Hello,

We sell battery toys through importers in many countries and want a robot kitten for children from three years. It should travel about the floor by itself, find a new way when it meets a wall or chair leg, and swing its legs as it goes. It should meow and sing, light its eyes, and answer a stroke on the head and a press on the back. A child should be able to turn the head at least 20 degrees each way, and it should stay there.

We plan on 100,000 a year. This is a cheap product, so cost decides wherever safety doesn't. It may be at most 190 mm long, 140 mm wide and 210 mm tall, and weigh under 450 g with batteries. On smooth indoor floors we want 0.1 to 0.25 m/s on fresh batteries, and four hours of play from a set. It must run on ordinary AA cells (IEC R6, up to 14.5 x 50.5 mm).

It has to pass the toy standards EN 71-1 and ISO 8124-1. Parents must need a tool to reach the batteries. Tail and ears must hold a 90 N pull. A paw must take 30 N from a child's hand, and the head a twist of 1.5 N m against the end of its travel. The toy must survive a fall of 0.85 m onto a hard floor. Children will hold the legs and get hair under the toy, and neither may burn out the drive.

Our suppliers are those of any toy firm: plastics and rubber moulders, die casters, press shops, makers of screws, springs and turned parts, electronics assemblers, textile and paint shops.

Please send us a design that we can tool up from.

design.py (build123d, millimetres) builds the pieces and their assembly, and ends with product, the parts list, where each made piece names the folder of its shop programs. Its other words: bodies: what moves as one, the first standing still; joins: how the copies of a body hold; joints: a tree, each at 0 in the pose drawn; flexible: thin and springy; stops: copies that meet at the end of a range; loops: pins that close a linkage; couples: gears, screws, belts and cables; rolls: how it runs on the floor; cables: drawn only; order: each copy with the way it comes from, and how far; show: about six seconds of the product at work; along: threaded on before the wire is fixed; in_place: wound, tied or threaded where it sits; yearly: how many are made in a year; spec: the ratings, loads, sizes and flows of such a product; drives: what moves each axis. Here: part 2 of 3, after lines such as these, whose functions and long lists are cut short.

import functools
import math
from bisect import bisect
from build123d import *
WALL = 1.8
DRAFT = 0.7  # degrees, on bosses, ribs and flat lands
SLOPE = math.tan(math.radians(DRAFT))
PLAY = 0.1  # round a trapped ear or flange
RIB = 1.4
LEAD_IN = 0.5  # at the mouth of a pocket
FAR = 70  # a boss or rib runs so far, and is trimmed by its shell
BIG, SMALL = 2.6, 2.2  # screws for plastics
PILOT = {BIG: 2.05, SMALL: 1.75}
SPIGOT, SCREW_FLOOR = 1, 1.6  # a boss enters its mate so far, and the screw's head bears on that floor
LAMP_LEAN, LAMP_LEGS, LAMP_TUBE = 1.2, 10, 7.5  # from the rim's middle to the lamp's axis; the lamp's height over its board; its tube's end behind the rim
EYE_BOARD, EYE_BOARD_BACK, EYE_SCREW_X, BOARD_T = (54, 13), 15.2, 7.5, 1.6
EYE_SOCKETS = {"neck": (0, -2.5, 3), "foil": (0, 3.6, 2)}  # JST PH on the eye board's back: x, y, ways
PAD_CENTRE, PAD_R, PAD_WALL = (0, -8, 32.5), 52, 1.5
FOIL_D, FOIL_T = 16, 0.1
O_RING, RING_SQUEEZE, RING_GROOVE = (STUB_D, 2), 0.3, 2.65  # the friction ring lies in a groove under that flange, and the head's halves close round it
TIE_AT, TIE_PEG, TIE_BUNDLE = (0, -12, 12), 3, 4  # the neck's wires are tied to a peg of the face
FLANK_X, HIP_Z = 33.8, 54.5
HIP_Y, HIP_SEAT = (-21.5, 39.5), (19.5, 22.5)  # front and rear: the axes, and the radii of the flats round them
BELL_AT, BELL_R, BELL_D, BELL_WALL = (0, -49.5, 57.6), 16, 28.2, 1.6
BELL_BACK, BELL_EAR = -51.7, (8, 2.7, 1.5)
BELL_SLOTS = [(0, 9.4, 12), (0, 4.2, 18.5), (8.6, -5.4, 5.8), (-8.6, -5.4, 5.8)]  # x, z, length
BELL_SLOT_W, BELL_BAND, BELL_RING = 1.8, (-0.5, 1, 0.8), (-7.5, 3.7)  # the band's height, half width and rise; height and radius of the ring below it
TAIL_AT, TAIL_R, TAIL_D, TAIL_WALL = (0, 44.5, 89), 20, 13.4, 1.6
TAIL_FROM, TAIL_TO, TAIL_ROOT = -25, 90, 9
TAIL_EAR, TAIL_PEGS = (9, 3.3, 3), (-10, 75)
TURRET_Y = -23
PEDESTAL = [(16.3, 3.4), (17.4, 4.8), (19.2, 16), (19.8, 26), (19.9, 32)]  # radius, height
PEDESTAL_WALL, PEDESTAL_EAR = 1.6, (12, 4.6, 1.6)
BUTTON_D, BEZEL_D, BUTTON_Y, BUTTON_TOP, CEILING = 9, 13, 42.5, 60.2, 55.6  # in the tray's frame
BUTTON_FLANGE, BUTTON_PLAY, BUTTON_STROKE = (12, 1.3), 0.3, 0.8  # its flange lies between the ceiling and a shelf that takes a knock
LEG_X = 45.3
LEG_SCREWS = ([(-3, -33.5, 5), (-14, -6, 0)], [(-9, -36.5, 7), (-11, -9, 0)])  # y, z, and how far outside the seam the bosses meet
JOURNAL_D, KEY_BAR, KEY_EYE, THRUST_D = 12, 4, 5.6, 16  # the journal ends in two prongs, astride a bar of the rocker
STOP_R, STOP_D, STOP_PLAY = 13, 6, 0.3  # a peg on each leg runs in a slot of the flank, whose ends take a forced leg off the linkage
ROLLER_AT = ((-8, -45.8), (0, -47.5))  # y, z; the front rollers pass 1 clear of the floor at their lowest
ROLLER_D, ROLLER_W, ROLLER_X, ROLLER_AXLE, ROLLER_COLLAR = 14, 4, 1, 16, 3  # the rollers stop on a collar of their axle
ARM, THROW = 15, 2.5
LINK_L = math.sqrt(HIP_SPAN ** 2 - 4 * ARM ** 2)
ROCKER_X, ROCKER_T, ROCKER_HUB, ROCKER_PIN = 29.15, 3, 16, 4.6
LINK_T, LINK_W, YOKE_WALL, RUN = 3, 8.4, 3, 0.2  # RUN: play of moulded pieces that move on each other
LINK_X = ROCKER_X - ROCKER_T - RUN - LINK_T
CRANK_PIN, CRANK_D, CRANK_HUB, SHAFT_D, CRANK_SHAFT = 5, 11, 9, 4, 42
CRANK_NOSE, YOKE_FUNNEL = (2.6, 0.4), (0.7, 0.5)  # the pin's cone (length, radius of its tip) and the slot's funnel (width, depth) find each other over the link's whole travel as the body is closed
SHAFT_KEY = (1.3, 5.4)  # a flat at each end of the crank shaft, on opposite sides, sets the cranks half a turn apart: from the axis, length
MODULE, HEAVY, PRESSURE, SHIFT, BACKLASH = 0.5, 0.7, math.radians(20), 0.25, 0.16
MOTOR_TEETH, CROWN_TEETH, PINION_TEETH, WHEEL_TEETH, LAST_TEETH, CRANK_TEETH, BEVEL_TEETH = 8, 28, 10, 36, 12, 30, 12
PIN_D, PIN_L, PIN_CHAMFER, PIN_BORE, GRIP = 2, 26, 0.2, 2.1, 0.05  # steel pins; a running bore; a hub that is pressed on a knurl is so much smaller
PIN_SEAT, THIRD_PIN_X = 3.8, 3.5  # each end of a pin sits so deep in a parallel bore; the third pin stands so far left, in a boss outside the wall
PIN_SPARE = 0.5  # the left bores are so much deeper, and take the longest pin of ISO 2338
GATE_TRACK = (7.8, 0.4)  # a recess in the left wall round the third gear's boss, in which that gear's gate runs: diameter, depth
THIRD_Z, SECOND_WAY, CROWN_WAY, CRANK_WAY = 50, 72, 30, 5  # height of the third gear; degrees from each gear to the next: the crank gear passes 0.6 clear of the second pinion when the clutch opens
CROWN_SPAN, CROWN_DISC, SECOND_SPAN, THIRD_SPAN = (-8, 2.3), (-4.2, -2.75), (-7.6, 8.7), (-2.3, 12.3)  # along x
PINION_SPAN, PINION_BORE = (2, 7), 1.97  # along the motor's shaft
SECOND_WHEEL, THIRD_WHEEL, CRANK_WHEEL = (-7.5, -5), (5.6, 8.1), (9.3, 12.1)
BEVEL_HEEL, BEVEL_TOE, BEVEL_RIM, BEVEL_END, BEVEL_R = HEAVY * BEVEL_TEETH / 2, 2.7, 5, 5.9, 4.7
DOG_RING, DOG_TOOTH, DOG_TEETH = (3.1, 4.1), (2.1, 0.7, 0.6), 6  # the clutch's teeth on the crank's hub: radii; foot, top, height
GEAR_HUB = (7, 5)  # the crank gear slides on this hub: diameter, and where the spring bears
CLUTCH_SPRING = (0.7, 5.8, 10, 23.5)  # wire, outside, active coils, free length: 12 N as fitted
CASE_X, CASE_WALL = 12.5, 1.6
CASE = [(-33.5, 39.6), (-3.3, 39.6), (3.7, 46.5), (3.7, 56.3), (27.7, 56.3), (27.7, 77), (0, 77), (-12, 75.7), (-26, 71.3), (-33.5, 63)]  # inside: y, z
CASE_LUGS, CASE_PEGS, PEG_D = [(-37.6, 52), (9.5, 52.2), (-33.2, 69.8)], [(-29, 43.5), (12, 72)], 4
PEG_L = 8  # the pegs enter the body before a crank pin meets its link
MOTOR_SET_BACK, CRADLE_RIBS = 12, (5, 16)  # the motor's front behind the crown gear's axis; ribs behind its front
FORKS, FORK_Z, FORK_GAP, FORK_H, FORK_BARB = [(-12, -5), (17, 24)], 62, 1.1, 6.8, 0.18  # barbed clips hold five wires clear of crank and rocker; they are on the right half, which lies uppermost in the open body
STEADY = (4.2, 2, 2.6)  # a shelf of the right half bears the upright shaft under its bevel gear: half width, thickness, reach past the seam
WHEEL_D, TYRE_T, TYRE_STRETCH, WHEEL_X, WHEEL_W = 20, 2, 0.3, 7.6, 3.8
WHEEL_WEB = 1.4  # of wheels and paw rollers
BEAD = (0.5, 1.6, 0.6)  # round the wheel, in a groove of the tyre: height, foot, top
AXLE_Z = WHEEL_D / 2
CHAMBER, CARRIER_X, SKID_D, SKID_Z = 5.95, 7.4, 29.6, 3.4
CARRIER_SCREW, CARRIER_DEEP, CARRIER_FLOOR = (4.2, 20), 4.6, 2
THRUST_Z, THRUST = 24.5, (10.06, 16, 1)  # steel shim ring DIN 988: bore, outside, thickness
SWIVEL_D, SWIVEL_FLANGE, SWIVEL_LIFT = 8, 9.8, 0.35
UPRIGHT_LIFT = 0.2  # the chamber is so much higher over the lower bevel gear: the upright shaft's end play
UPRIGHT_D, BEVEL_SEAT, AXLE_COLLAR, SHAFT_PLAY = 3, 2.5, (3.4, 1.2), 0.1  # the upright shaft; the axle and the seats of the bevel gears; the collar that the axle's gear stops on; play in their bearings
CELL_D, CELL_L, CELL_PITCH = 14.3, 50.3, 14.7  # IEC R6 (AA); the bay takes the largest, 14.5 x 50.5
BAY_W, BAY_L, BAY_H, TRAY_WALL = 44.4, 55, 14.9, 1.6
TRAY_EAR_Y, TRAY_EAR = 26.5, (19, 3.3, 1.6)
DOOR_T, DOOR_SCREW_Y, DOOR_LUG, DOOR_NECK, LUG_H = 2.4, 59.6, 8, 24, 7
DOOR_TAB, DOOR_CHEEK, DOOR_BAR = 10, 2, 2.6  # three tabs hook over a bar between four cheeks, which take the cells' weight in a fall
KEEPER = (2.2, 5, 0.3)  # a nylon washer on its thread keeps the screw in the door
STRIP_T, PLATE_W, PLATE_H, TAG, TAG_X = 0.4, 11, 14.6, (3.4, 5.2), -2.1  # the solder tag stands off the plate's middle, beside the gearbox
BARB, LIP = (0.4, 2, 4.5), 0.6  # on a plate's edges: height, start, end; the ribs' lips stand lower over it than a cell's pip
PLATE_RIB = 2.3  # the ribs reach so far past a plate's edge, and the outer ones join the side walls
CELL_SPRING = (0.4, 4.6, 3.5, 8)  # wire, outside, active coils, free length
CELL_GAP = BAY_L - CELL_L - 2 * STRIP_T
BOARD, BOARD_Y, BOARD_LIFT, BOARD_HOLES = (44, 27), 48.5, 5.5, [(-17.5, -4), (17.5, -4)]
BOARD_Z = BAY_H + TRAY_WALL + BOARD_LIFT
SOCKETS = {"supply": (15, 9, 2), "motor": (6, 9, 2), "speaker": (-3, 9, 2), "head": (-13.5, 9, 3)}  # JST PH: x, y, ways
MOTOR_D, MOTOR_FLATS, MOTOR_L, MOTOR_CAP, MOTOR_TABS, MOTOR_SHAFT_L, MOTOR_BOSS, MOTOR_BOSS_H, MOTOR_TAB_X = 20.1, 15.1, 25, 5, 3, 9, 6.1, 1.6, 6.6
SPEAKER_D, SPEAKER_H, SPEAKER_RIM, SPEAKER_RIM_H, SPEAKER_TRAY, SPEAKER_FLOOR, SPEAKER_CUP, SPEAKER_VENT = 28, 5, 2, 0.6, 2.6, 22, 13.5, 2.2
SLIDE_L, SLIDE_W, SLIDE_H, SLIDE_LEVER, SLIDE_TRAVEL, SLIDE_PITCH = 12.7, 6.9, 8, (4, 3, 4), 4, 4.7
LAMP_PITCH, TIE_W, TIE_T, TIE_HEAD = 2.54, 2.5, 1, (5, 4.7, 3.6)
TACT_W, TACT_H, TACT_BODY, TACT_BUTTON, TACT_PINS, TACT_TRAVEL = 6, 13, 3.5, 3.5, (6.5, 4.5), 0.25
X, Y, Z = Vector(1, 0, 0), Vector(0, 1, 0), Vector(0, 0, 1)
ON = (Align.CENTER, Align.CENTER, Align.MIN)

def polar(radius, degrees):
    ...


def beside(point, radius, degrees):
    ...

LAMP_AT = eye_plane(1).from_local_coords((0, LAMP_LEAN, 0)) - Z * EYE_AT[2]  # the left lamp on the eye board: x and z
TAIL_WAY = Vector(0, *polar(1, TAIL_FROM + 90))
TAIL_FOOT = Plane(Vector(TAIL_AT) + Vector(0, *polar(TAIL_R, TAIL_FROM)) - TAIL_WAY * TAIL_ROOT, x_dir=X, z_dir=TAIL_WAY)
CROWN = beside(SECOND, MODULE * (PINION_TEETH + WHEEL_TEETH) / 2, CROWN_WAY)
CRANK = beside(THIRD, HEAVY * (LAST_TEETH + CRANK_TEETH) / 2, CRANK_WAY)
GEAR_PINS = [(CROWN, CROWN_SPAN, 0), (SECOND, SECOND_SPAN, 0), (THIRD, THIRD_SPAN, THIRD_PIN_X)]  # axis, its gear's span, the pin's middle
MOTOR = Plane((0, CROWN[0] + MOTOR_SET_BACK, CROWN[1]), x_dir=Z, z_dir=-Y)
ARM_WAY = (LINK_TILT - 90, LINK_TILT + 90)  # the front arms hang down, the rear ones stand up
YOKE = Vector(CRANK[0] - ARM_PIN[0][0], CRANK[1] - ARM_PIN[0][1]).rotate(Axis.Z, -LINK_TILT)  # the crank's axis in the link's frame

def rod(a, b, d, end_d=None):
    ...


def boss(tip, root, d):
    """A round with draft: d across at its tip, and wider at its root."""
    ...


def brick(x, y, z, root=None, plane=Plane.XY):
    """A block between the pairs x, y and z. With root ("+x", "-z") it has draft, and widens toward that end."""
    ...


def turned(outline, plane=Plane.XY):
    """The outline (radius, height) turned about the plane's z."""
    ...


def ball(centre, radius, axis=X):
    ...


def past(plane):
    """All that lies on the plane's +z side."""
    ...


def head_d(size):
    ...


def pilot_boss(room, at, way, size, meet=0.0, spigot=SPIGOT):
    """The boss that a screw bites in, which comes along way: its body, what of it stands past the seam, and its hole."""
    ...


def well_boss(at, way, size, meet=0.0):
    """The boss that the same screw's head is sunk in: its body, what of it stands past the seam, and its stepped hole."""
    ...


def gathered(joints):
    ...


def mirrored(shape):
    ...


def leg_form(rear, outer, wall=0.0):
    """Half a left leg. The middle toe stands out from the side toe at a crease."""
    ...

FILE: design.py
def bell_dome(less):
    """About the middle of the bell's sphere; z points away from the chest."""
    back = BELL_AT[1] - BELL_BACK - bool(less)
    return ball((0, 0, 0), BELL_R - less, Z) & rod((0, 0, back), (0, 0, BELL_R + 1), BELL_D - 2 * less, BELL_D - 2 * less - 2 * SLOPE * BELL_R)


def bell_band():
    """A ridge that runs over the dome and down both sides into the chest."""
    (level, half, rise), back = BELL_BAND, BELL_AT[1] - BELL_BACK + BELL_EAR[2] - 0.2
    sections = []
    for y, more in ((-1.3 * half, -0.3), (-0.7 * half, 0.7 * rise), (-0.25 * half, rise), (0.25 * half, rise), (0.7 * half, 0.7 * rise), (1.3 * half, -0.3)):
        x, top = BELL_D / 2 + more, BELL_R + more
        side = x - 0.15
        shoulder = [Vector(hand * side, level + y, math.sqrt(top ** 2 - side ** 2)) for hand in (1, -1)]
        corners = [shoulder[1], Vector(-x, level + y, back), Vector(x, level + y, back), shoulder[0]]
        sections.append(Wire([Edge.make_three_point_arc(shoulder[0], (0, level + y, top), shoulder[1]), *(Edge.make_line(p, q) for p, q in zip(corners, corners[1:]))]))
    return Solid.make_loft(sections, ruled=True)


def make_bell():
    back, tip = BELL_AT[1] - BELL_BACK, BELL_D / 2 + BELL_EAR[1]
    with BuildPart() as bell:
        add(bell_dome(0))
        add(bell_band())
        with BuildSketch(Plane.XY.offset(back)):
            RectangleRounded(2 * tip, BELL_EAR[0], 1)
        extrude(amount=BELL_EAR[2])
        add([past(Plane((hand * tip, 0, back + BELL_EAR[2] / 2 + side * 0.4), z_dir=(hand, 0, 2 * side))) & rod((hand * (tip - 1), 0, back), (hand * (tip + 1), 0, back), 2 * BELL_EAR[0]) for hand in (1, -1) for side in (1, -1)], mode=Mode.SUBTRACT)
        add(bell_dome(BELL_WALL), mode=Mode.SUBTRACT)
        with BuildSketch(Plane.XY.offset(7)):
            for x, z, length in BELL_SLOTS:
                with Locations((x, z)):
                    SlotOverall(length, BELL_SLOT_W)
        extrude(amount=BELL_R, mode=Mode.SUBTRACT)
        ring = [rod((0, BELL_RING[0], 7), (0, BELL_RING[0], BELL_R + 1), 2 * r) for r in (BELL_RING[1], BELL_RING[1] - 1.1)]
        add(ring[0] - ring[1] - ball((0, 0, 0), BELL_R - 0.6, Z), mode=Mode.SUBTRACT)
    return bell.part


def tail_form(less=0.0):
    """The left half of the tail, about the middle of its curl; with less, the room inside."""
    r, start, tip = TAIL_D / 2 - less, Vector(0, *polar(TAIL_R, TAIL_FROM)), Vector(0, *polar(TAIL_R, TAIL_TO))
    section = Face(Wire.make_circle(r, Plane(start, x_dir=-X, z_dir=TAIL_WAY)))
    foot = Plane(TAIL_FOOT.origin - Vector(TAIL_AT), x_dir=X, z_dir=TAIL_WAY)
    with BuildPart() as form:
        add(Solid.revolve(section, TAIL_TO - TAIL_FROM, Axis.X))
        add(Solid.extrude(section, TAIL_WAY * (-1 - TAIL_ROOT)))
        add(Solid.make_sphere(r, Plane(tip, x_dir=-X, z_dir=Vector(0, *polar(1, TAIL_TO + 90))), 0, 90))
        add(past(Plane((-0.5 * bool(less), 0, 0), z_dir=-X)), mode=Mode.SUBTRACT)
        if not less:  # the ear that the rump holds
            add(brick((TAIL_D / 2 - 2, TAIL_D / 2 + TAIL_EAR[1]), (-TAIL_EAR[0] / 2, TAIL_EAR[0] / 2), (-0.5, TAIL_EAR[2] - 0.03), "-x", foot))
        add(past(Plane(foot.offset(less / TAIL_WALL * TAIL_EAR[2] - 0.05).origin, z_dir=X * SLOPE - TAIL_WAY)), mode=Mode.SUBTRACT)
    return form.part


def tail_half(pegs):
    spots = [Vector(0, *polar(TAIL_R, a)) for a in TAIL_PEGS]
    with BuildPart() as half:
        add(tail_form())
        add(tail_form(TAIL_WALL), mode=Mode.SUBTRACT)
        add([boss(p, p + X * (TAIL_D / 2 - 0.9), 4.2) for p in spots])
        if pegs:
            add([rod(p, p - X * 2.5, 2, 1.8) for p in spots])
        else:
            add([boss(p + X * 4.5, p - X, 2) for p in spots], mode=Mode.SUBTRACT)
    return half.part


def make_tail_left():
    return tail_half(True)


def make_tail_right():
    return mirrored(tail_half(False))


def pedestal_form(less=0.0):
    """A cup that bulges a little; with less, the room inside."""
    (foot, low), *wall, top = PEDESTAL
    wall, top = [(r - less, z) for r, z in wall], (top[0] - less, top[1])
    with BuildPart() as form:
        with BuildSketch(Plane.XZ):
            with BuildLine():
                ThreePointArc(*wall)
                Polyline(wall[-1], top, (0, top[1]), (0, low), (min(foot, wall[0][0] - 0.25), low), wall[0])
            make_face()
        revolve(axis=Axis.Z)
    return form.part


def make_pedestal():
    top = PEDESTAL[-1]
    with BuildPart() as pedestal:
        add(pedestal_form())
        add(pedestal_form(PEDESTAL_WALL), mode=Mode.SUBTRACT)
        with BuildSketch(Plane.XY.offset(top[1])):
            RectangleRounded(2 * (top[0] + PEDESTAL_EAR[1]), PEDESTAL_EAR[0], 1)
            Circle(top[0] - PEDESTAL_WALL / 2, mode=Mode.SUBTRACT)
        extrude(amount=-PEDESTAL_EAR[2])
    return pedestal.part


def make_button():
    foot, top, flange = BOARD_Z + BOARD_T + TACT_H, BUTTON_TOP, CEILING - BUTTON_PLAY
    with BuildPart() as button:
        with BuildSketch(Plane.XZ):  # cap with a ring, flange, and a hollow stem that sits on the switch
            Polygon((0, top), (2, top - 0.1), (2.2, top - 0.6), (2.9, top - 0.6), (3.1, top - 0.1), (BUTTON_D / 2 - 0.4, top - 0.2), (BUTTON_D / 2 - 0.05, top - 0.6), (BUTTON_D / 2, flange), (BUTTON_FLANGE[0] / 2, flange),
                    (BUTTON_FLANGE[0] / 2, flange - BUTTON_FLANGE[1]), (3, flange - BUTTON_FLANGE[1]), (2.75, foot - 2), (TACT_BUTTON / 2 + 0.1, foot - 2), (TACT_BUTTON / 2 + 0.1, foot), (1.4, foot), (1.15, top - 2), (0, top - 2), align=None)
        revolve(axis=Axis.Z)
    return button.part


# ---- Legs

def roller_slot(rear, way, more=0.0):
    axle = Vector(0, *ROLLER_AT[rear])
    return boss(axle + way * (ROLLER_X + ROLLER_W + 0.3 + more), axle - way, ROLLER_D + 1 + 2 * more)


def prongs(more=0.0):
    """The key at the end of a hip's journal, that much larger."""
    with BuildSketch() as outline:
        Circle(JOURNAL_D / 2 - 0.4 + more)
        Rectangle(JOURNAL_D + 1, KEY_BAR - 2 * more, mode=Mode.SUBTRACT)
        Circle(KEY_EYE / 2 - more, mode=Mode.SUBTRACT)
    return outline.sketch


@functools.cache
def leg_half(rear, outer):
    """Half a left leg. The screws come from the inner side, and the inner half carries the hip's journal."""
    way, room = X if outer else -X, leg_form(rear, outer, WALL)
    bosses, stubs, holes = gathered([pilot_boss(room, (0, y, z), X, SMALL, meet) if outer else well_boss((0, y, z), X, SMALL, meet) for y, z, meet in LEG_SCREWS[rear]])
    axle, flank, shoulder = Vector(0, *ROLLER_AT[rear]), LEG_X - FLANK_X - RUN, LEG_X - ROCKER_X
    hub, peg = Plane((0, 0, 0), x_dir=Vector(0, *polar(1, ARM_WAY[rear])), z_dir=-X), LEG_X - FLANK_X + WALL + LEAD_IN
    with BuildPart() as hollow:
        add(room)
        if not outer:  # the journal is cored round its screw's boss
            add(boss(way * (shoulder - WALL), way * 5, JOURNAL_D - 3.4))
            add(hub.location * boss((STOP_R, 0, peg - WALL), (STOP_R, 0, 5), STOP_D - 2 * WALL))
            bosses.append(boss(way * 7.4, way * shoulder, 2 * BIG))
        add([*bosses, boss(axle + way * (ROLLER_X + ROLLER_W - 1), axle + way * FAR, 5)], mode=Mode.SUBTRACT)
    with BuildPart() as half:
        add(leg_form(rear, outer))
        if not outer:  # stop peg, thrust collar, journal and key
            add(hub.location * turned([(0, flank - 1.8), (STOP_D / 2 + 0.02, flank - 1.8), (STOP_D / 2 - 0.03, peg - LEAD_IN), (STOP_D / 2 - LEAD_IN, peg), (0, peg)], Plane((STOP_R, 0, 0))))
            add(turned([(0, flank - 1.5), (THRUST_D / 2, flank - 1.5), (THRUST_D / 2, flank), (JOURNAL_D / 2 + 0.03, flank), (JOURNAL_D / 2 - 0.03, shoulder - 0.3), (JOURNAL_D / 2 - 0.3, shoulder), (0, shoulder)], hub))
            extrude(hub.offset(shoulder).location * prongs(), amount=ROCKER_T - RUN, taper=DRAFT)
            holes.append(boss(way * 8.7, way * (shoulder + 1), PILOT[BIG] - 0.1))
        add(hollow.part, mode=Mode.SUBTRACT)
        if stubs:
            add(stubs)
        add([*holes, roller_slot(rear, way), boss(axle + way * (ROLLER_AXLE / 2 + 2), axle, PIN_D + RUN)], mode=Mode.SUBTRACT)
    return half.part


def make_front_left_outer():
    return leg_half(0, True)


def make_front_left_inner():
    return leg_half(0, False)


def make_front_right_outer():
    return mirrored(leg_half(0, True))


def make_front_right_inner():
    return mirrored(leg_half(0, False))


def make_rear_left_outer():
    return leg_half(1, True)


def make_rear_left_inner():
    return leg_half(1, False)


def make_rear_right_outer():
    return mirrored(leg_half(1, True))


def make_rear_right_inner():
    return mirrored(leg_half(1, False))


# ---- Gears

def half_tooth(teeth, module, shift, radius):
    """Half the angle of an involute tooth at that radius."""
    pitch, involute = teeth * module / 2, lambda a: math.tan(a) - a
    thick = module * (math.pi / 2 + 2 * shift * math.tan(PRESSURE) - BACKLASH / 2)
    return thick / (2 * pitch) + involute(PRESSURE) - involute(math.acos(min(pitch * math.cos(PRESSURE) / radius, 1)))


def spur(teeth, module, shift, span):
    """A ring of involute teeth between two heights, the first tooth on +x. A pinion's tips are cut back, to keep a land."""
    pitch = teeth * module / 2
    tip, root = pitch + module * ((0.9 if shift > 0 else 1) + shift), pitch - module * (1.15 - shift)
    start = max(root, pitch * math.cos(PRESSURE))
    with BuildSketch(Plane.XY.offset(span[0])) as outline:
        with BuildLine():
            for k in range(teeth):
                def at(radius, side, k=k):
                    return polar(radius, 360 * k / teeth + side * math.degrees(half_tooth(teeth, module, shift, radius)))
                for side in (-1, 1):
                    ThreePointArc(at(start, side), at((start + tip) / 2, side), at(tip, side))
                    if start > root:
                        Line(at(root, side), at(start, side))
                Line(at(tip, -1), at(tip, 1))
                Line(at(root, 1), at(root, -1, k + 1))
        make_face()
    return Solid.extrude(outline.sketch.face(), Z * (span[1] - span[0]))


def bevel(end):
    """Mitre teeth whose cones meet at the origin, carried on straight behind the heel up to end."""
    virtual, cone = BEVEL_TEETH * math.sqrt(2), BEVEL_HEEL * math.sqrt(2)
    steps = [(math.tan(math.pi / 4 + math.atan(HEAVY * h / cone)), math.degrees(half_tooth(virtual, HEAVY, 0, cone + HEAVY * h)) * math.sqrt(2) - 0.3) for h in (-1.15, -0.5, 0, 0.45, 0.95)]
    flanks = [(r, 360 * k / BEVEL_TEETH + side * a) for k in range(BEVEL_TEETH) for side in (-1, 1) for r, a in steps[::-side]]
    rings = [Wire.make_polygon([(*polar(r * min(z, BEVEL_HEEL), a), z) for r, a in flanks]) for z in (BEVEL_TOE, BEVEL_HEEL, end)]
    return Solid.make_loft(rings, ruled=True) & rod((0, 0, 0), (0, 0, end + 1), 2 * BEVEL_R)


def round_z(d, span):
    return rod((0, 0, span[0]), (0, 0, span[1]), d)


def bore_z(d, span):
    """A bore with a lead-in at both ends."""
    r, (a, b) = d / 2, span
    return turned([(0, a), (r + 0.12, a), (r, a + 0.3), (r, b - 0.3), (r + 0.12, b), (0, b)])


def make_motor_pinion():
    with BuildPart() as pinion:
        add(spur(MOTOR_TEETH, MODULE, SHIFT, PINION_SPAN))
        add(bore_z(PINION_BORE, PINION_SPAN), mode=Mode.SUBTRACT)
    return pinion.part


def make_crown_gear():
    pitch, ratio, pinion = MODULE * CROWN_TEETH / 2, CROWN_TEETH / MOTOR_TEETH, MODULE * MOTOR_TEETH / 2
    ends = []
    for radius in (pitch - 0.05, pitch + 1):  # at each radius the tooth is the rack that rolls with the pinion there
        roll = radius / ratio
        slope = math.tan(math.acos(pinion * math.cos(PRESSURE) / roll))
        half = math.pi * radius / CROWN_TEETH - roll * half_tooth(MOTOR_TEETH, MODULE, SHIFT, roll) - MODULE * BACKLASH / 2
        ends.append(Wire.make_polygon([(radius, side * min(half - (z + roll) * slope, 0.78), z) for side, z in ((-1, CROWN_DISC[1]), (-1, -1.72), (1, -1.72), (1, CROWN_DISC[1]))]))
    with BuildPart() as gear:
        add([round_z(2 * pitch + 2.15, CROWN_DISC), spur(PINION_TEETH, MODULE, SHIFT, (CROWN_SPAN[0], CROWN_DISC[0])), boss((0, 0, CROWN_SPAN[1]), (0, 0, CROWN_DISC[1]), 4)])
        with PolarLocations(0, CROWN_TEETH):
            add(Solid.make_loft(ends, ruled=True))
        add(bore_z(PIN_BORE, CROWN_SPAN), mode=Mode.SUBTRACT)
    return gear.part


def make_second_gear():
    neck = THIRD_WHEEL[0] - 0.5
    with BuildPart() as gear:
        add([spur(WHEEL_TEETH, MODULE, -SHIFT, SECOND_WHEEL), round_z(6.25, (SECOND_SPAN[0], SECOND_WHEEL[0])), boss((0, 0, neck), (0, 0, SECOND_WHEEL[1]), 6.25)])
        add(spur(PINION_TEETH, MODULE, SHIFT, (neck, SECOND_SPAN[1])))
        add(bore_z(PIN_BORE, SECOND_SPAN), mode=Mode.SUBTRACT)
    return gear.part


def make_third_gear():
    with BuildPart() as gear:
        add([spur(WHEEL_TEETH, MODULE, -SHIFT, THIRD_WHEEL), spur(LAST_TEETH, HEAVY, SHIFT, (THIRD_WHEEL[1], THIRD_SPAN[1])), bevel(THIRD_WHEEL[0])])
        add(boss((0, 0, THIRD_SPAN[0]), (0, 0, BEVEL_TOE), 3.8))
        add(bore_z(PIN_BORE, THIRD_SPAN), mode=Mode.SUBTRACT)
    return gear.part


def make_bevel_gear():
    with BuildPart() as gear:
        add([bevel(BEVEL_RIM), round_z(BEVEL_SEAT + 3, (BEVEL_RIM, BEVEL_END))])
        add(bore_z(BEVEL_SEAT - GRIP, (BEVEL_TOE, BEVEL_END)), mode=Mode.SUBTRACT)
    return gear.part


def dog_tooth(more=0.0):
    """A tooth of the clutch, that much larger. Its flanks lean 50 degrees, and cam the gear away against the spring."""
    (foot, top, high), (inner, outer) = DOG_TOOTH, (DOG_RING[0] - 3 * more, DOG_RING[1] + 3 * more)
    return Solid.extrude(Face(Wire.make_polygon([(inner, y + math.copysign(more, y), CRANK_WHEEL[1] - z) for y, z in ((-foot / 2, 0), (-top / 2, high + more), (top / 2, high + more), (foot / 2, 0))])), X * (outer - inner))


def make_crank_gear():
    with BuildPart() as gear:
        add([spur(CRANK_TEETH, HEAVY, -SHIFT, CRANK_WHEEL), boss((0, 0, GEAR_HUB[1]), (0, 0, CRANK_WHEEL[0]), GEAR_HUB[0])])
        add(turned([(5.4, CRANK_WHEEL[1]), (5.5, CRANK_WHEEL[1] - 1), (7.7, CRANK_WHEEL[1] - 1), (7.8, CRANK_WHEEL[1])]), mode=Mode.SUBTRACT)
        add(bore_z(SHAFT_D + 0.25, (GEAR_HUB[1], CRANK_WHEEL[1])), mode=Mode.SUBTRACT)  # it passes over the shaft's knurl
        with PolarLocations(0, DOG_TEETH):
            add(dog_tooth(0.04), mode=Mode.SUBTRACT)
    return gear.part


def coil(spring, length):
    with BuildPart() as tube:
        Cylinder(spring[1] / 2, length, align=ON)
        Cylinder(spring[1] / 2 - spring[0], length, align=ON, mode=Mode.SUBTRACT)
    return tube.part


CLUTCH_FITTED = GEAR_HUB[1] + CRANK_WHEEL[1]


def make_clutch_spring():
    return coil(CLUTCH_SPRING, CLUTCH_FITTED)


# ---- Linkage

def shaft_flat(more=0.0):
    """What the flat takes off the crank shaft's +z end, on the side away from the crank's pin."""
    return brick((-SHAFT_D, -SHAFT_KEY[0] - more), (-SHAFT_D, SHAFT_D), (CRANK_SHAFT / 2 - SHAFT_KEY[1] + 4 * more, CRANK_SHAFT / 2 + 1))


def make_crank_shaft():
    with BuildPart() as shaft:
        add(pin_form([(SHAFT_D, -CRANK_SHAFT / 2, CRANK_SHAFT / 2)]))
        add([shaft_flat(), shaft_flat().rotate(Axis.Y, 180)], mode=Mode.SUBTRACT)
    return shaft.part


def make_crank():
    """It is keyed on the shaft's flat and pressed on its knurl, down to the floor of its bore. The teeth of the left crank take the gear; those of the right one centre the spring."""
    hub, shoulder, face, neck = CRANK_WHEEL[1], CASE_X + CASE_WALL + RUN, LINK_X - RUN, LINK_X + LINK_T - YOKE_FUNNEL[1]
    grip, floor, pin = SHAFT_D / 2 - 0.03, CRANK_SHAFT / 2, CRANK_PIN / 2
    with BuildPart() as crank:
        add(turned([(0, hub), (CRANK_HUB / 2 - 0.2, hub), (CRANK_HUB / 2 - 0.02, hub + 0.3), (CRANK_HUB / 2, shoulder), (CRANK_D / 2, shoulder), (CRANK_D / 2 - 0.03, shoulder + 1.5), (CRANK_D / 2 - 0.8, shoulder + 2.5), (CRANK_D / 2 - 0.9, face), (0, face)]))
        add(turned([(0, shoulder + 1), (pin + 0.4, shoulder + 1), (pin + 0.3, face), (pin + 0.02, face + 0.3), (pin - 0.01, neck), (CRANK_NOSE[1], neck + CRANK_NOSE[0]), (0, neck + CRANK_NOSE[0])], Plane((THROW, 0, 0))))
        add(turned([(0, hub), (grip + 0.2, hub), (grip, hub + 0.4), (grip, floor), (0, floor)]) - shaft_flat(0.03), mode=Mode.SUBTRACT)
        with PolarLocations(0, DOG_TEETH):
            add(dog_tooth())
    return crank.part


def make_link():
    slot, (wide, deep) = CRANK_PIN + RUN, YOKE_FUNNEL
    with BuildPart() as link:
        with BuildSketch():
            with Locations((LINK_L / 2, 0)):
                SlotCenterToCenter(LINK_L, LINK_W)
            with Locations(YOKE):
                SlotCenterToCenter(2 * THROW + 1, slot + 2 * YOKE_WALL, rotation=90)
            Polygon((-1, LINK_W / 2 - 1), (YOKE.X + 20, LINK_W / 2 - 1), (YOKE.X + YOKE_WALL + 1, YOKE.Y + THROW + YOKE_WALL), (YOKE.X - YOKE_WALL - 1, YOKE.Y + THROW + YOKE_WALL), align=None)  # a gusset to each side of the yoke
            with Locations((0, 0), (LINK_L, 0)):
                Circle((ROCKER_PIN + RUN) / 2, mode=Mode.SUBTRACT)
        extrude(amount=LINK_T)
        for z, more in ((0, wide), (deep, 0), (LINK_T - deep, 0), (LINK_T, wide)):
            with BuildSketch(Plane.XY.offset(z)), Locations(YOKE):
                SlotCenterToCenter(2 * THROW + 1, slot + 2 * more, rotation=90)
        loft(ruled=True, mode=Mode.SUBTRACT)
    return link.part


def make_rocker():
    top = ROCKER_T + LINK_T + 2 * RUN
    with BuildPart() as rocker:
        with BuildSketch():
            Circle(ROCKER_HUB / 2)
            Polygon(polar(ROCKER_HUB / 2 - 0.1, -72), (ARM + 1, -3.3), (ARM + 1, 3.3), polar(ROCKER_HUB / 2 - 0.1, 72), align=None)
            with Locations((ARM, 0)):
                Circle(3.5)
        extrude(amount=ROCKER_T)
        add(turned([(0, ROCKER_T), (ROCKER_PIN / 2, ROCKER_T), (ROCKER_PIN / 2, top - 0.2), (ROCKER_PIN / 2 - 0.2, top), (0, top)], Plane((ARM, 0, 0))))
        with BuildSketch():
            add(prongs(PLAY))
            Circle(BIG / 2 + 0.1)
            with Locations((ARM, 0)):
                Circle(PILOT[SMALL] / 2)
        extrude(amount=top, mode=Mode.SUBTRACT)
    return rocker.part


def pin_outline(steps):
    """Half the section of a shaft whose steps are (diameter, from, to) along z, with a chamfer at both ends."""
    (first, low), *middle, (last, high) = [(d / 2, z) for d, *span in steps for z in span]
    return [(0, low), (first - PIN_CHAMFER, low), (first, low + PIN_CHAMFER), *middle, (last, high - PIN_CHAMFER), (last - PIN_CHAMFER, high), (0, high)]


def pin_form(steps):
    with BuildPart() as pin:
        with BuildSketch(Plane.XZ):
            Polygon(*pin_outline(steps), align=None)
        revolve(axis=Axis.Z)
    return pin.part


# Each hub is pressed up to a shoulder, and passes no knurl but its own.
UPRIGHT_END, UPRIGHT_SHOULDER, AXLE_END = (THIRD_Z - AXLE_Z) / 2 - BEVEL_TOE, (THIRD_Z - AXLE_Z) / 2 - BEVEL_END, WHEEL_X + WHEEL_W
TURRET_SHAFT = [(BEVEL_SEAT, -UPRIGHT_END, -UPRIGHT_SHOULDER), (UPRIGHT_D, -UPRIGHT_SHOULDER, UPRIGHT_SHOULDER), (BEVEL_SEAT, UPRIGHT_SHOULDER, UPRIGHT_END)]
DRIVE_AXLE = [(PIN_D, -AXLE_END, -WHEEL_X), (BEVEL_SEAT, -WHEEL_X, BEVEL_TOE - AXLE_COLLAR[1]), (AXLE_COLLAR[0], BEVEL_TOE - AXLE_COLLAR[1], BEVEL_TOE), (BEVEL_SEAT, BEVEL_TOE, WHEEL_X), (PIN_D, WHEEL_X, AXLE_END)]
PAW_AXLE = [(PIN_D, -ROLLER_AXLE / 2, -ROLLER_X), (ROLLER_COLLAR, -ROLLER_X, ROLLER_X), (PIN_D, ROLLER_X, ROLLER_AXLE / 2)]


def make_turret_shaft():
    return pin_form(TURRET_SHAFT)


def make_drive_axle():
    return pin_form(DRIVE_AXLE)


def make_roller_axle():
    return pin_form(PAW_AXLE)


def wheel_form(d, width, rim, edge):
    """Hub, web and rim of even thickness."""
    web, r = ((width - WHEEL_WEB) / 2, (width + WHEEL_WEB) / 2), d / 2
    with BuildPart() as wheel:
        with BuildSketch(Plane.XZ):
            Polygon((0, 0), (2.5, 0), (2.6, web[0]), (r - rim - 0.1, web[0]), (r - rim, 0.1), (r - edge, 0.1), (r, 0.1 + edge), (r, width - 0.1 - edge), (r - edge, width - 0.1), (r - rim, width - 0.1),
                    (r - rim - 0.1, web[1]), (2.6, web[1]), (2.5, width), (0, width), align=None)
        revolve(axis=Axis.Z)
        add(bore_z(PIN_D - GRIP, (0, width)), mode=Mode.SUBTRACT)
    return wheel.part


def make_paw_roller():
    return wheel_form(ROLLER_D, ROLLER_W, 1.6, 0.7)


def bead(radius):
    (high, foot, top), middle = BEAD, WHEEL_W / 2
    return turned([(radius - 0.5, middle - foot / 2), (radius, middle - foot / 2), (radius + high, middle - top / 2), (radius + high, middle + top / 2), (radius, middle + foot / 2), (radius - 0.5, middle + foot / 2)])


def make_drive_wheel():
    with BuildPart() as wheel:
        add([wheel_form(WHEEL_D - 2 * TYRE_T, WHEEL_W, 1.4, 0.3), bead(WHEEL_D / 2 - TYRE_T)])
    return wheel.part


def make_tyre():
    with BuildPart() as tyre:
        with Locations((0, 0, WHEEL_W / 2)):
            Cylinder(WHEEL_D / 2, WHEEL_W - 0.4)
            fillet(tyre.edges().filter_by(GeomType.CIRCLE), 0.7)
            Cylinder(WHEEL_D / 2 - TYRE_T - TYRE_STRETCH, WHEEL_W, mode=Mode.SUBTRACT)
        add(bead(WHEEL_D / 2 - TYRE_T - TYRE_STRETCH), mode=Mode.SUBTRACT)
    return tyre.part


# ---- Gearbox and turret

def motor_outline(more, top, length, less=0.0):
    with BuildSketch(Plane.XY.offset(top)) as outline:
        Circle((MOTOR_D - less) / 2 + more)
        Rectangle(MOTOR_D + 2, MOTOR_FLATS - less + 2 * more, mode=Mode.INTERSECT)
    return Solid.extrude(outline.sketch.face(), -Z * length)

def case_form(more, first, last):
    """The gearbox's inner outline, that much larger, between two values of x."""
    with BuildPart() as form:
        with BuildSketch(Plane.YZ.offset(first)) as outline:
            Polygon(*CASE, align=None)
            if more:
                offset(amount=more)
        extrude(amount=last - first, taper=DRAFT)
    return form.part


def case_neck(more=0.0):
    """The sleeve that the turret turns in; with more, that much thinner."""
    foot, r = THRUST_Z + THRUST[2], SWIVEL_D / 2 + 0.125 + WALL - more
    outline = [(0, foot - more), (r, foot - more), (r, CASE[0][1] - 0.5), (0, CASE[0][1] - 0.5)]
    return turned(outline if more else [(0, foot), (THRUST[0] / 2, foot), (8, foot + 0.05), (8, foot + 1.5), (r, foot + 1.7), *outline[2:]], Plane((0, TURRET_Y, 0)))


def wire_clip(span):
    """Two ribs with a barb inside each tip, which the wires are pressed past."""
    outer, half = CASE_X + CASE_WALL, FORK_GAP / 2
    tip = outer + FORK_H
    outline = [(outer - 1, half - 0.03), (tip - 1.5, half + 0.04), (tip - 1.1, half - FORK_BARB), (tip - 0.8, half - FORK_BARB), (tip, half + 0.35), (tip, half + 1.1), (outer - 1, half + 1.25)]
    ends = brick((outer - 1, tip + 0.1), span, (FORK_Z - 3, FORK_Z + 3), "-x")
    return [Solid.extrude(Face(Wire.make_polygon([(x, span[0] - 1, FORK_Z + side * z) for x, z in outline])), Y * (span[1] - span[0] + 2)) & ends for side in (1, -1)]


def shaft_steady():
    """A shelf with a forked bearing, open toward the third gear, whose teeth push the upright shaft into it. The bevel gear's hub runs on its top."""
    (half, thick, reach), top, r = STEADY, THIRD_Z - BEVEL_END - 0.08, (UPRIGHT_D + SHAFT_PLAY) / 2
    mouth = [(0, r), (-0.8, r + 0.01), (-reach - 0.1, r + 1), (-reach - 0.1, -r - 1), (-0.8, -r - 0.01), (0, -r)]
    with BuildPart() as shelf:
        add(brick((-reach, CASE_X + 0.5), (TURRET_Y - half, TURRET_Y + half), (top - thick, top), "+x"))
        add(brick((SWIVEL_FLANGE / 2 + 0.7, CASE_X + 0.5), (TURRET_Y - RIB / 2, TURRET_Y + RIB / 2), (CASE[0][1] - 0.5, top - 1), "+x"))
        add([rod((0, TURRET_Y, top - thick - 1), (0, TURRET_Y, top + 1), 2 * r), past(Plane((-reach, 0, top - LEAD_IN), z_dir=(-1, 0, 2)))], mode=Mode.SUBTRACT)
        add(Solid.extrude(Face(Wire.make_polygon([(x, TURRET_Y + y, top + 1) for x, y in mouth])), -Z * (thick + 2)), mode=Mode.SUBTRACT)
    return shelf.part


def case_half(hand):
    """A half of the gearbox as on the left side. Bosses reach in to each gear's end, and a cradle holds the motor by its flats."""
    front, outer = MOTOR.origin.Y, CASE_X + CASE_WALL
    with BuildPart() as half:
        add([case_form(CASE_WALL, 0, outer), case_neck() - past(Plane.YZ.reverse())])
        add([turned([(0, outer - 1), (PEG_D / 2, outer - 1), (PEG_D / 2 - 0.1, outer + PEG_L - 1.5), (PEG_D / 2 - 1.2, outer + PEG_L), (0, outer + PEG_L)], Plane((0, y, z), z_dir=X)) for y, z in CASE_PEGS])
        if hand < 0:
            add([rib for span in FORKS for rib in wire_clip(span)])
        for y, z in CASE_LUGS:
            with BuildSketch(Plane.YZ):
                with Locations(Location((y, z), {CASE_LUGS[0]: 0, CASE_LUGS[1]: 90}.get((y, z), -40))):
                    SlotCenterPoint((1.2, 0), (0, 0), 4.8)
            extrude(amount=6 if hand > 0 else SCREW_FLOOR, taper=DRAFT)
        add(case_form(0, -1, CASE_X), mode=Mode.SUBTRACT)
        add([brick((0, CASE_X + 0.5), (front + back - 1.35, front + back - 0.17), (CROWN[1] - (7.4 if back == 0 else 11), CROWN[1] + 11), "+x") for back in (0, *(r + 1 for r in CRADLE_RIBS))])
        add([MOTOR.location * motor_outline(0.05, 0.05, MOTOR_L), rod((0, front - 3, CROWN[1]), (0, front + MOTOR_L + 3, CROWN[1]), MOTOR_BOSS + 0.15)], mode=Mode.SUBTRACT)
        add(brick((-1, 1.6), (front + MOTOR_L - 1, front + MOTOR_L + 3), (CROWN[1] - MOTOR_TAB_X - 1.4, CROWN[1] + MOTOR_TAB_X + 1.4)), mode=Mode.SUBTRACT)
        for (y, z), span, shift in GEAR_PINS:
            end, floor, r = max(hand * s for s in span) + 0.15, PIN_L / 2 + hand * shift + 0.05, PIN_D / 2 + 0.01
            if floor > outer:  # the bevel's thrust bears on this boss
                end -= 0.1
                add(rod((end, y, z), (CASE_X + GATE_TRACK[1], y, z), GATE_TRACK[0]), mode=Mode.SUBTRACT)
            add(boss((end, y, z), (CASE_X + 0.5, y, z), 3.75))
            mouth, deep = r + (floor - PIN_SEAT - end) * SLOPE, floor + PIN_SPARE * (hand > 0)
            if hand > 0:  # the left bosses run on outside the wall
                add(boss((deep + RIB, y, z), (outer - 0.5, y, z), 5.5))
            add(turned([(0, end - 1), (mouth + 0.2, end - 1), (mouth + 0.2, end), (mouth, end + 0.25), (r, floor - PIN_SEAT), (r, deep), (0, deep)], Plane((0, y, z), z_dir=X)), mode=Mode.SUBTRACT)
        add([rod((CASE_X - 1, *CRANK), (outer + 1, *CRANK), CRANK_HUB + RUN), rod((0, TURRET_Y, THRUST_Z), (0, TURRET_Y, CASE[0][1] + 1), SWIVEL_D + 0.25)], mode=Mode.SUBTRACT)
        add([boss((-1, y, z), (7, y, z), PILOT[SMALL] - 0.08 if hand > 0 else SMALL + 0.2) for y, z in CASE_LUGS], mode=Mode.SUBTRACT)
        if hand < 0:
            add(shaft_steady())
    return half.part


def make_gearbox_left():
    return case_half(1)


def make_gearbox_right():
    return mirrored(case_half(-1))


def wheel_slots(more=0.0):
    return [brick((s * (CARRIER_X + 0.15 - more), s * SKID_D), (-1, WHEEL_D / 2 - 0.6 + more), (1, AXLE_Z - 3), "-y") for s in (1, -1)]


def turret_bores(more=0.0):
    """The carrier bears the axle and only the lower end of the upright shaft, so that the swivel's play doesn't reach the upper gears."""
    bearing, relief = (UPRIGHT_D + SHAFT_PLAY) / 2 + more, UPRIGHT_D / 2 + 0.35 + more
    upright = [(0, AXLE_Z + BEVEL_RIM), (bearing, AXLE_Z + BEVEL_RIM), (bearing, THRUST_Z - 2), (relief, THRUST_Z - 1.6), (relief, THIRD_Z), (0, THIRD_Z)]
    return [turned(upright), rod((-WHEEL_X, 0, AXLE_Z), (WHEEL_X, 0, AXLE_Z), BEVEL_SEAT + SHAFT_PLAY + 2 * more)]


def make_turret_half():
    """Two of these, face to face, make the carrier: skid, chamber for the bevel gears, thrust shoulder and a hollow journal with a flange."""
    roof, flange = AXLE_Z + CHAMBER, CASE[0][1] + SWIVEL_LIFT
    top = flange + 1.5
    journal = [(0, THRUST_Z - 1.5), (8.5, THRUST_Z - 1.4), (8.5, THRUST_Z - 0.05), (SWIVEL_FLANGE / 2, THRUST_Z), (SWIVEL_FLANGE / 2, THRUST_Z + THRUST[2] - 0.3), (SWIVEL_D / 2, THRUST_Z + THRUST[2] - 0.25), (SWIVEL_D / 2, flange),
               (SWIVEL_FLANGE / 2, flange + 0.05), (SWIVEL_FLANGE / 2, top - 0.1), (0, top)]
    screw, depth = CARRIER_SCREW, BEVEL_R + 0.5
    with BuildPart() as half:
        add([turned(journal), turned([(0, SKID_Z), (SKID_D / 2, SKID_Z + 0.25), (SKID_D / 2, SKID_Z + 1.45), (0, SKID_Z + 1.7)])])
        add(past(Plane.XZ), mode=Mode.SUBTRACT)
        add(wheel_slots(), mode=Mode.SUBTRACT)
        add([brick((0.1 - CARRIER_X, CARRIER_X - 0.1), (0, depth + RIB), (SKID_Z + 0.8, roof + RIB), "-y"), brick((0.2 - CARRIER_X, CARRIER_X - 0.2), (0, CARRIER_DEEP), (roof + 1, THRUST_Z - 1), "-y")])
        add(brick((-CHAMBER, CHAMBER), (-1, depth), (AXLE_Z - BEVEL_R - 0.35, roof + UPRIGHT_LIFT), "-y"), mode=Mode.SUBTRACT)
        add(turret_bores(), mode=Mode.SUBTRACT)
        add(rod((screw[0], -1, screw[1]), (screw[0], 6, screw[1]), PILOT[SMALL]), mode=Mode.SUBTRACT)
        add(turned([(0, -1), (SMALL / 2 + 0.1, -1), (SMALL / 2 + 0.1, CARRIER_FLOOR), (2.25, CARRIER_FLOOR), (2.3, CARRIER_DEEP + 0.01), (0, CARRIER_DEEP + 0.01)], Plane((-screw[0], 0, screw[1]), z_dir=Y)), mode=Mode.SUBTRACT)
    return half.part


# ---- Battery bay and boards

CELL_X = (-CELL_PITCH, 0, CELL_PITCH)
CELL_Z = BAY_H - CELL_D / 2 - 0.1
PLATES = [(0, -CELL_PITCH, 1), (0, CELL_PITCH / 2, 2), (BAY_L, -CELL_PITCH / 2, 2), (BAY_L, CELL_PITCH, 1)]  # the wall, the middle, the cells that it touches
TAB_GAP = DOOR_TAB / 2 + RUN  # half the room between two cheeks
TAB_X = [k * (2 * TAB_GAP + DOOR_CHEEK) for k in (-1, 0, 1)]
HOOK = TAB_X[-1] + TAB_GAP + DOOR_CHEEK


def tray_recesses(more=0.0):
    """Channels down the end walls, to the top of the door's bar and of its lug."""
    top, wall = BAY_H + TRAY_WALL + 1, TRAY_WALL - 0.25 - more
    return [*(brick((x - TAB_GAP - more, x + TAB_GAP + more), (-6, -wall), (-DOOR_T - RUN - more, top), "+z") for x in TAB_X),
            brick((-DOOR_LUG / 2 - 0.2 - more, DOOR_LUG / 2 + 0.2 + more), (BAY_L + wall, DOOR_SCREW_Y + DOOR_LUG), (LUG_H - more, top), "+z")]


def make_battery_tray():
    wide, top = BAY_W / 2 + TRAY_WALL, BAY_H + TRAY_WALL
    with BuildPart() as tray:
        add([brick((-wide, wide), (-TRAY_WALL, BAY_L + TRAY_WALL), (BAY_H, top)), brick((0.2 - wide, wide - 0.2), (0.2 - TRAY_WALL, BAY_L + TRAY_WALL - 0.2), (0, BAY_H), "+z")])
        add(brick((-wide - TRAY_EAR[1], wide + TRAY_EAR[1]), (TRAY_EAR_Y - TRAY_EAR[0] / 2, TRAY_EAR_Y + TRAY_EAR[0] / 2), (BAY_H, top)))
        add(brick((-BAY_W / 2, BAY_W / 2), (0, BAY_L), (-1, BAY_H), "-z"), mode=Mode.SUBTRACT)
        add([brick((x - 0.5, x + 0.5), (8, BAY_L - 8), (BAY_H - 3.4, BAY_H), "+z") for x in (-CELL_PITCH / 2, CELL_PITCH / 2)])
        for wall, x, cells in PLATES:  # a pair of hooked ribs for each contact plate
            way, half = -1 if wall else 1, (PLATE_W + (cells - 1) * CELL_PITCH) / 2
            add([brick((x + s * (half - 1), x + s * (half + PLATE_RIB)), (wall - way, wall + way * (STRIP_T + LIP)), (5, BAY_H + 0.5), "+z") for s in (1, -1)])
            add(brick((x - half - 0.15, x + half + 0.15), (wall, wall + way * (STRIP_T + 0.05)), (4, BAY_H), "-z"), mode=Mode.SUBTRACT)
            if cells == 1:
                add(brick((x + TAG_X - TAG[0] / 2 - 0.2, x + TAG_X + TAG[0] / 2 + 0.2), (wall, wall + way * 1.1), (BAY_H - 1, top + 1)), mode=Mode.SUBTRACT)
        add(brick((-HOOK, HOOK), (0.1 - 2 * TRAY_WALL, -0.6), (-DOOR_T - RUN - DOOR_BAR, top), "+z"))  # the door's bar and its cheeks
        add([brick((x - TAB_GAP + 0.05, x + TAB_GAP - 0.05), (-TRAY_WALL + 0.15, 1), (-DOOR_T - DOOR_BAR - 1, 0), "-z") for x in TAB_X], mode=Mode.SUBTRACT)
        add(brick((-DOOR_LUG / 2 + 0.1, DOOR_LUG / 2 - 0.1), (BAY_L + 1, DOOR_SCREW_Y + DOOR_LUG / 2 - 0.1), (0, LUG_H), "+z"))
        add([boss((0, DOOR_SCREW_Y, LUG_H + 1), (0, DOOR_SCREW_Y, -1), PILOT[BIG] - 0.15), *tray_recesses()], mode=Mode.SUBTRACT)
        for x, y in BOARD_HOLES:
            add([boss((x, BOARD_Y + y, BOARD_Z), (x, BOARD_Y + y, top - 0.5), 5), boss((x * 0.4, BOARD_Y + 4.5, BOARD_Z), (x * 0.4, BOARD_Y + 4.5, top - 0.5), 2.4)])
            add(boss((x, BOARD_Y + y, top - 0.3), (x, BOARD_Y + y, BOARD_Z + 1), PILOT[SMALL] - 0.1), mode=Mode.SUBTRACT)
    return tray.part


def make_battery_door():
    wide = BAY_W / 2 + TRAY_WALL - 0.2
    with BuildPart() as door:
        with BuildSketch():
            with Locations((0, BAY_L / 2 + 0.5)):
                RectangleRounded(2 * wide, BAY_L + 2 * TRAY_WALL - 1.4, 1.5)
            with Locations(*[(x, 0) for x in TAB_X]):
                RectangleRounded(DOOR_TAB, 4 * TRAY_WALL, 0.8)
            Polygon((-DOOR_NECK / 2, BAY_L), (DOOR_NECK / 2, BAY_L), *(beside((0, DOOR_SCREW_Y), DOOR_LUG / 2 - 0.1, a) for a in (50, 130)), align=None)
            with Locations((0, DOOR_SCREW_Y - 2)):
                SlotCenterToCenter(4, DOOR_LUG, rotation=90)
            with Locations((0, DOOR_SCREW_Y)):
                Circle(BIG / 2 + 0.1, mode=Mode.SUBTRACT)
        extrude(amount=-DOOR_T)
        add([rod((0, DOOR_SCREW_Y, -KEEPER[2]), (0, DOOR_SCREW_Y, 1), KEEPER[1] + RUN), rod((0, DOOR_SCREW_Y, -SCREW_FLOOR), (0, DOOR_SCREW_Y, -DOOR_T - 1), head_d(BIG) + 0.4)], mode=Mode.SUBTRACT)
    return door.part


TAG_HOLE = (TAG_X, TAG[1] - TAG[0] / 2), 1.2


def contact_outline(cells):
    """Corners with their radii. A barb on each edge bites into the tray, and the plate for one cell carries a solder tag."""
    half, left, right = (PLATE_W + (cells - 1) * CELL_PITCH) / 2, TAG_X - TAG[0] / 2, TAG_X + TAG[0] / 2
    edge = [(half, 0, 0.8), (half, -BARB[1], 0), (half + BARB[0], -BARB[2], 0), (half, -BARB[2], 0), (half, -PLATE_H, 0.8)]
    plate = [(-x, y, radius) for x, y, radius in edge] + edge[::-1]
    return plate + [(right, 0, 0.2), (right, TAG[1], 0.6), (left, TAG[1], 0.6), (left, 0, 0.2)] * (cells == 1)


def contact_plate(cells):
    corners = contact_outline(cells)
    with BuildPart() as plate:
        with BuildSketch() as blank:
            Polygon(*[(x, y) for x, y, _ in corners], align=None)
            for x, y, radius in corners:
                if radius:
                    fillet(blank.vertices().sort_by_distance((x, y, 0))[0], radius)
            if cells == 1:
                with Locations(TAG_HOLE[0]):
                    Circle(TAG_HOLE[1] / 2, mode=Mode.SUBTRACT)
        extrude(amount=STRIP_T)
    return plate.part


def make_end_contact():
    return contact_plate(1)


def make_bridge_contact():
    return contact_plate(2)


def make_cell_spring():
    return coil(CELL_SPRING, CELL_GAP)


def socket_pins(x, y, ways):
    return [(x + 2 * k - ways + 1, y) for k in range(ways)]


TACT_AT = (0, BUTTON_Y - BOARD_Y)


def make_main_board():
    with BuildPart() as board:
        with BuildSketch():
            RectangleRounded(*BOARD, 1)
            with Locations(*BOARD_HOLES):
                Circle(1.25, mode=Mode.SUBTRACT)
            with Locations(*[p for socket in SOCKETS.values() for p in socket_pins(*socket)]):
                Circle(0.375, mode=Mode.SUBTRACT)
            with Locations(TACT_AT), GridLocations(*TACT_PINS, 2, 2):
                Circle(0.55, mode=Mode.SUBTRACT)
        extrude(amount=BOARD_T)
    return board.part


def make_eye_board():
    with BuildPart() as board:
        with BuildSketch():
            RectangleRounded(*EYE_BOARD, 1)
            with GridLocations(2 * EYE_SCREW_X, 0, 2, 1):
                Circle(1.5, mode=Mode.SUBTRACT)
            with Locations((LAMP_AT.X, LAMP_AT.Z), (-LAMP_AT.X, LAMP_AT.Z)), GridLocations(LAMP_PITCH, 0, 2, 1):
                Circle(0.45, mode=Mode.SUBTRACT)
            with Locations(*[p for socket in EYE_SOCKETS.values() for p in socket_pins(*socket)]):
                Circle(0.375, mode=Mode.SUBTRACT)
        extrude(amount=BOARD_T)
    return board.part


# ---- Bought parts

def make_screw(size, length):
    """Pan head screw for plastics."""
    head = head_d(size) / 2
    with BuildPart() as screw:
        add(turned([(0, -length), (0.1 * size, -length), (size / 2, 0.8 * size - length), (size / 2, 0), (head, 0), (head, 0.48 * size), (0.64 * size, 0.83 * size), (0, 0.83 * size)]))
        with BuildSketch(Plane.XY.offset(0.83 * size)):
            Rectangle(size, 0.5)
            Rectangle(0.5, size)
        extrude(amount=-0.45 * size, mode=Mode.SUBTRACT)
    return screw.part


def make_washer(bore, outside, thickness):
    with BuildPart() as washer:
        Cylinder(outside / 2, thickness, align=ON)
        Cylinder(bore / 2, thickness, align=ON, mode=Mode.SUBTRACT)
    return washer.part


def make_gear_pin():
    with BuildPart() as pin:
        Cylinder(PIN_D / 2, PIN_L, align=ON)
        chamfer(pin.edges().filter_by(GeomType.CIRCLE), PIN_CHAMFER)
    return pin.part


def make_o_ring():
    with BuildPart() as ring:
        Torus(sum(O_RING) / 2, O_RING[1] / 2)
    return ring.part


def make_cell():
    with BuildPart() as cell:
        Cylinder(CELL_D / 2, CELL_L - 1.2, align=ON)
        chamfer(cell.edges().filter_by(GeomType.CIRCLE), 0.4)
        Cylinder(2.55, CELL_L, align=ON)
    return cell.part


def make_lamp():
    with BuildPart() as lamp:
        Cylinder(1.5, 5.2, align=ON)
        fillet(lamp.edges().group_by(Axis.Z)[-1], 1.4)
        Cylinder(1.9, 1, align=ON)
        add([brick((x - 0.25, x + 0.25), (-0.25, 0.25), (-LAMP_LEGS - BOARD_T - 1, 0)) for x in (-LAMP_PITCH / 2, LAMP_PITCH / 2)])
    return lamp.part


def make_touch_foil():
    with BuildPart() as foil:
        with BuildSketch(Plane.XZ):
            with BuildLine():
                arcs = [CenterArc((0, 0), PAD_R - PAD_WALL - t, 90, -math.degrees(FOIL_D / 2 / PAD_R)) for t in (0, FOIL_T)]
                Line(arcs[0] @ 0, arcs[1] @ 0)
                Line(arcs[0] @ 1, arcs[1] @ 1)
            make_face()
        revolve(axis=Axis.Z)
    return foil.part


def make_cable_tie():
    """Drawn closed about y, with its tail cut flush."""
    r, (length, width, height) = TIE_BUNDLE / 2, TIE_HEAD
    with BuildPart() as tie:
        with Locations((-r - TIE_T / 2, 0, -r - height / 2)):
            Box(length, width, height)
            fillet(tie.edges().filter_by(Axis.Z), length / 5)
            fillet(tie.faces().sort_by(Axis.Z)[0].edges(), TIE_T / 3)
            Box(TIE_T * 2, TIE_W + 0.6, height, mode=Mode.SUBTRACT)
            Box(TIE_T, TIE_W, height)
        with BuildSketch(Plane.XZ):
            Circle(r + TIE_T)
            Rectangle(r + TIE_T, r + TIE_T, align=Align.MAX)
            Circle(r, mode=Mode.SUBTRACT)
            Rectangle(r, r, align=Align.MAX, mode=Mode.SUBTRACT)
        extrude(amount=TIE_W / 2, both=True)
    return tie.part


def make_motor():
    with BuildPart() as motor:
        add(motor_outline(0, 0, MOTOR_L - MOTOR_CAP))
        fillet(motor.faces().sort_by(Axis.Z)[-1].edges(), 0.9)
        add([motor_outline(0, MOTOR_CAP - MOTOR_L, MOTOR_CAP, 1), round_z(MOTOR_BOSS, (-MOTOR_L - MOTOR_TABS / 2, MOTOR_BOSS_H))])
        add(round_z(PIN_D + 0.04, (-2.6, 3)), mode=Mode.SUBTRACT)
        add([brick((x - 0.2, x + 0.2), (-1, 1), (-MOTOR_L - MOTOR_TABS, -MOTOR_L)) for x in (MOTOR_TAB_X, -MOTOR_TAB_X)])
    return motor.part


def make_motor_shaft():
    with BuildPart() as shaft:
        add(round_z(PIN_D, (-2.5, MOTOR_SHAFT_L)))
        chamfer(shaft.edges().group_by(Axis.Z)[-1], 0.2)
    return shaft.part


def make_capacitor():
    """Ceramic disc, with its leads bent out to the motor's terminals."""
    z = 0.4 - MOTOR_L - MOTOR_TABS
    with BuildPart() as capacitor:
        add([rod((0, -4.2, z - 1.1), (0, -4.2, z + 0.5), 4), rod((-MOTOR_TAB_X - 0.25, -3, z), (MOTOR_TAB_X + 0.25, -3, z), 0.5)])
        add([brick((x - 0.25, x + 0.25), (-3.3, -1), (z - 0.3, z + 0.3)) for x in (MOTOR_TAB_X, -MOTOR_TAB_X)])
    return capacitor.part


def make_speaker():
    a, b, g = SPEAKER_D / 2 - SPEAKER_RIM - 0.8, SPEAKER_FLOOR / 2, -SPEAKER_RIM_H
    with BuildPart() as basket:
        add(turned([(0, -SPEAKER_TRAY), (b, -SPEAKER_TRAY), (a, g), (SPEAKER_D / 2, g), (SPEAKER_D / 2, g - 0.5), (a + 0.5, g - 0.5), (b + 0.4, -SPEAKER_TRAY - 0.5), (0, -SPEAKER_TRAY - 0.5)]))
        with PolarLocations((SPEAKER_CUP + SPEAKER_FLOOR) / 4, 6):
            Cylinder(SPEAKER_VENT / 2, 20, mode=Mode.SUBTRACT)
        add(round_z(SPEAKER_CUP, (-SPEAKER_H, -SPEAKER_TRAY)))
    return basket.part


def make_speaker_cone():
    a, g, c, low = SPEAKER_D / 2 - SPEAKER_RIM - 0.02, -SPEAKER_RIM_H, SPEAKER_CUP * 0.36, 0.6 - SPEAKER_TRAY
    outline = [(a, g), (a - 0.8, g), (a - 1.8, g + 0.2), (a - 2.8, g), (c, low), (c / 2, low + 0.9), (0, low + 1.2)]
    with BuildPart() as cone:
        add(turned(outline + [(r, z + 0.25) for r, z in outline[::-1]]))
    return cone.part


def make_speaker_gasket():
    with BuildPart() as gasket:
        add(round_z(SPEAKER_D, (-SPEAKER_RIM_H, 0)))
        add(round_z(SPEAKER_D - 2 * SPEAKER_RIM, (-1, 1)), mode=Mode.SUBTRACT)
    return gasket.part


SPEAKER_TAGS = [(x, -(SPEAKER_FLOOR + SPEAKER_CUP) / 4, -SPEAKER_TRAY - 1.3) for x in (-1.35, 1.35)]


def make_speaker_terminals():
    y, z = SPEAKER_TAGS[0][1:]
    with BuildPart() as terminals:
        add([brick((-2.55, 2.55), (y - 1.8, y + 1.8), (z + 0.2, z + 0.8)), *(rod(p, Vector(p) + Z * 0.3, 2.1) for p in SPEAKER_TAGS)])
    return terminals.part


def make_slide_switch():
    with BuildPart() as body:
        Box(SLIDE_L, SLIDE_W, SLIDE_H, align=ON)
        with Locations((0, 0, SLIDE_H)):
            Box(SLIDE_LEVER[0] + SLIDE_TRAVEL + 0.2, SLIDE_LEVER[1] + 0.2, 2, mode=Mode.SUBTRACT)
        with Locations((0, 0, -1.2)), GridLocations(SLIDE_PITCH, 0, 3, 1):
            Box(1.2, 0.4, 4)
    return body.part


def make_slide_lever():
    with BuildPart() as lever:
        with Locations((-SLIDE_TRAVEL / 2, 0, SLIDE_H - 0.95)):
            Box(*SLIDE_LEVER[:2], SLIDE_LEVER[2] + 0.95, align=ON)
    return lever.part


def make_push_switch():
    with BuildPart() as body:
        Box(TACT_W, TACT_W, TACT_BODY, align=ON)
        add(round_z(TACT_BUTTON + 0.2, (TACT_BODY - 1.3, TACT_BODY)), mode=Mode.SUBTRACT)
        with Locations((0, 0, -1.1)), GridLocations(*TACT_PINS, 2, 2):
            Box(0.6, 0.7, 4.8)
    return body.part


def make_push_plunger():
    with BuildPart() as plunger:
        add(round_z(TACT_BUTTON, (TACT_BODY - 0.8, TACT_H)))
        chamfer(plunger.edges().group_by(Axis.Z)[-1], 0.15)
    return plunger.part


def make_socket(ways):
    """JST PH, 2 mm pitch, top entry; a slot in one wall keys the plug."""
    with BuildPart() as socket:
        add(brick((-ways - 0.95, ways + 0.95), (-2.8, 1.7), (0, 6)))
        add([brick((-ways - 0.45, ways + 0.45), (-2.3, 1.2), (1.2, 7)), brick((-0.8, 0.8), (0, 3), (2.5, 7))], mode=Mode.SUBTRACT)
        add([brick((x - 0.25, x + 0.25), (-0.25, 0.25), (-3.4, 0.5)) for x, _ in socket_pins(0, 0, ways)])
    return socket.part


def make_plug(ways):
    with BuildPart() as plug:
        add([brick((-ways - 0.47, ways + 0.47), (-2.3, 1.2), (1.2, 6)), brick((-ways - 0.9, ways + 0.9), (-2.8, 1.7), (6, 8)), brick((-0.75, 0.75), (0, 1.7), (2.6, 6))])
    return plug.part


# ---- Where the pieces lie

def meshed(angle, teeth, way, mate):
    """The angle of a gear of mate teeth that lies in the direction way from one that stands at angle."""
    return way + 180 - (180 - (way - angle) * teeth) / mate


def across(x, at, angle=0.0, hand=1):
    """A place on an axis along x through at (y, z), turned by angle."""
    return Plane((x, *at), x_dir=(0, *polar(1, angle)), z_dir=hand * X).location


def facing(at, way, frame=Plane.XY):
    return frame.location * Plane(at, x_dir=Z if abs(way.X) else X, z_dir=way).location


def spot(frame, *at):
    return [round(v, 3) for v in frame.from_local_coords(at)]


HANDS = (1, -1)
PAWS = [(hand, rear) for rear in (0, 1) for hand in HANDS]
PAW_NAMES = [f"{end} {side}" for end in ("front", "rear") for side in ("left", "right")]
HIPS = [(hand * LEG_X, HIP_Y[rear], HIP_Z) for hand, rear in PAWS]
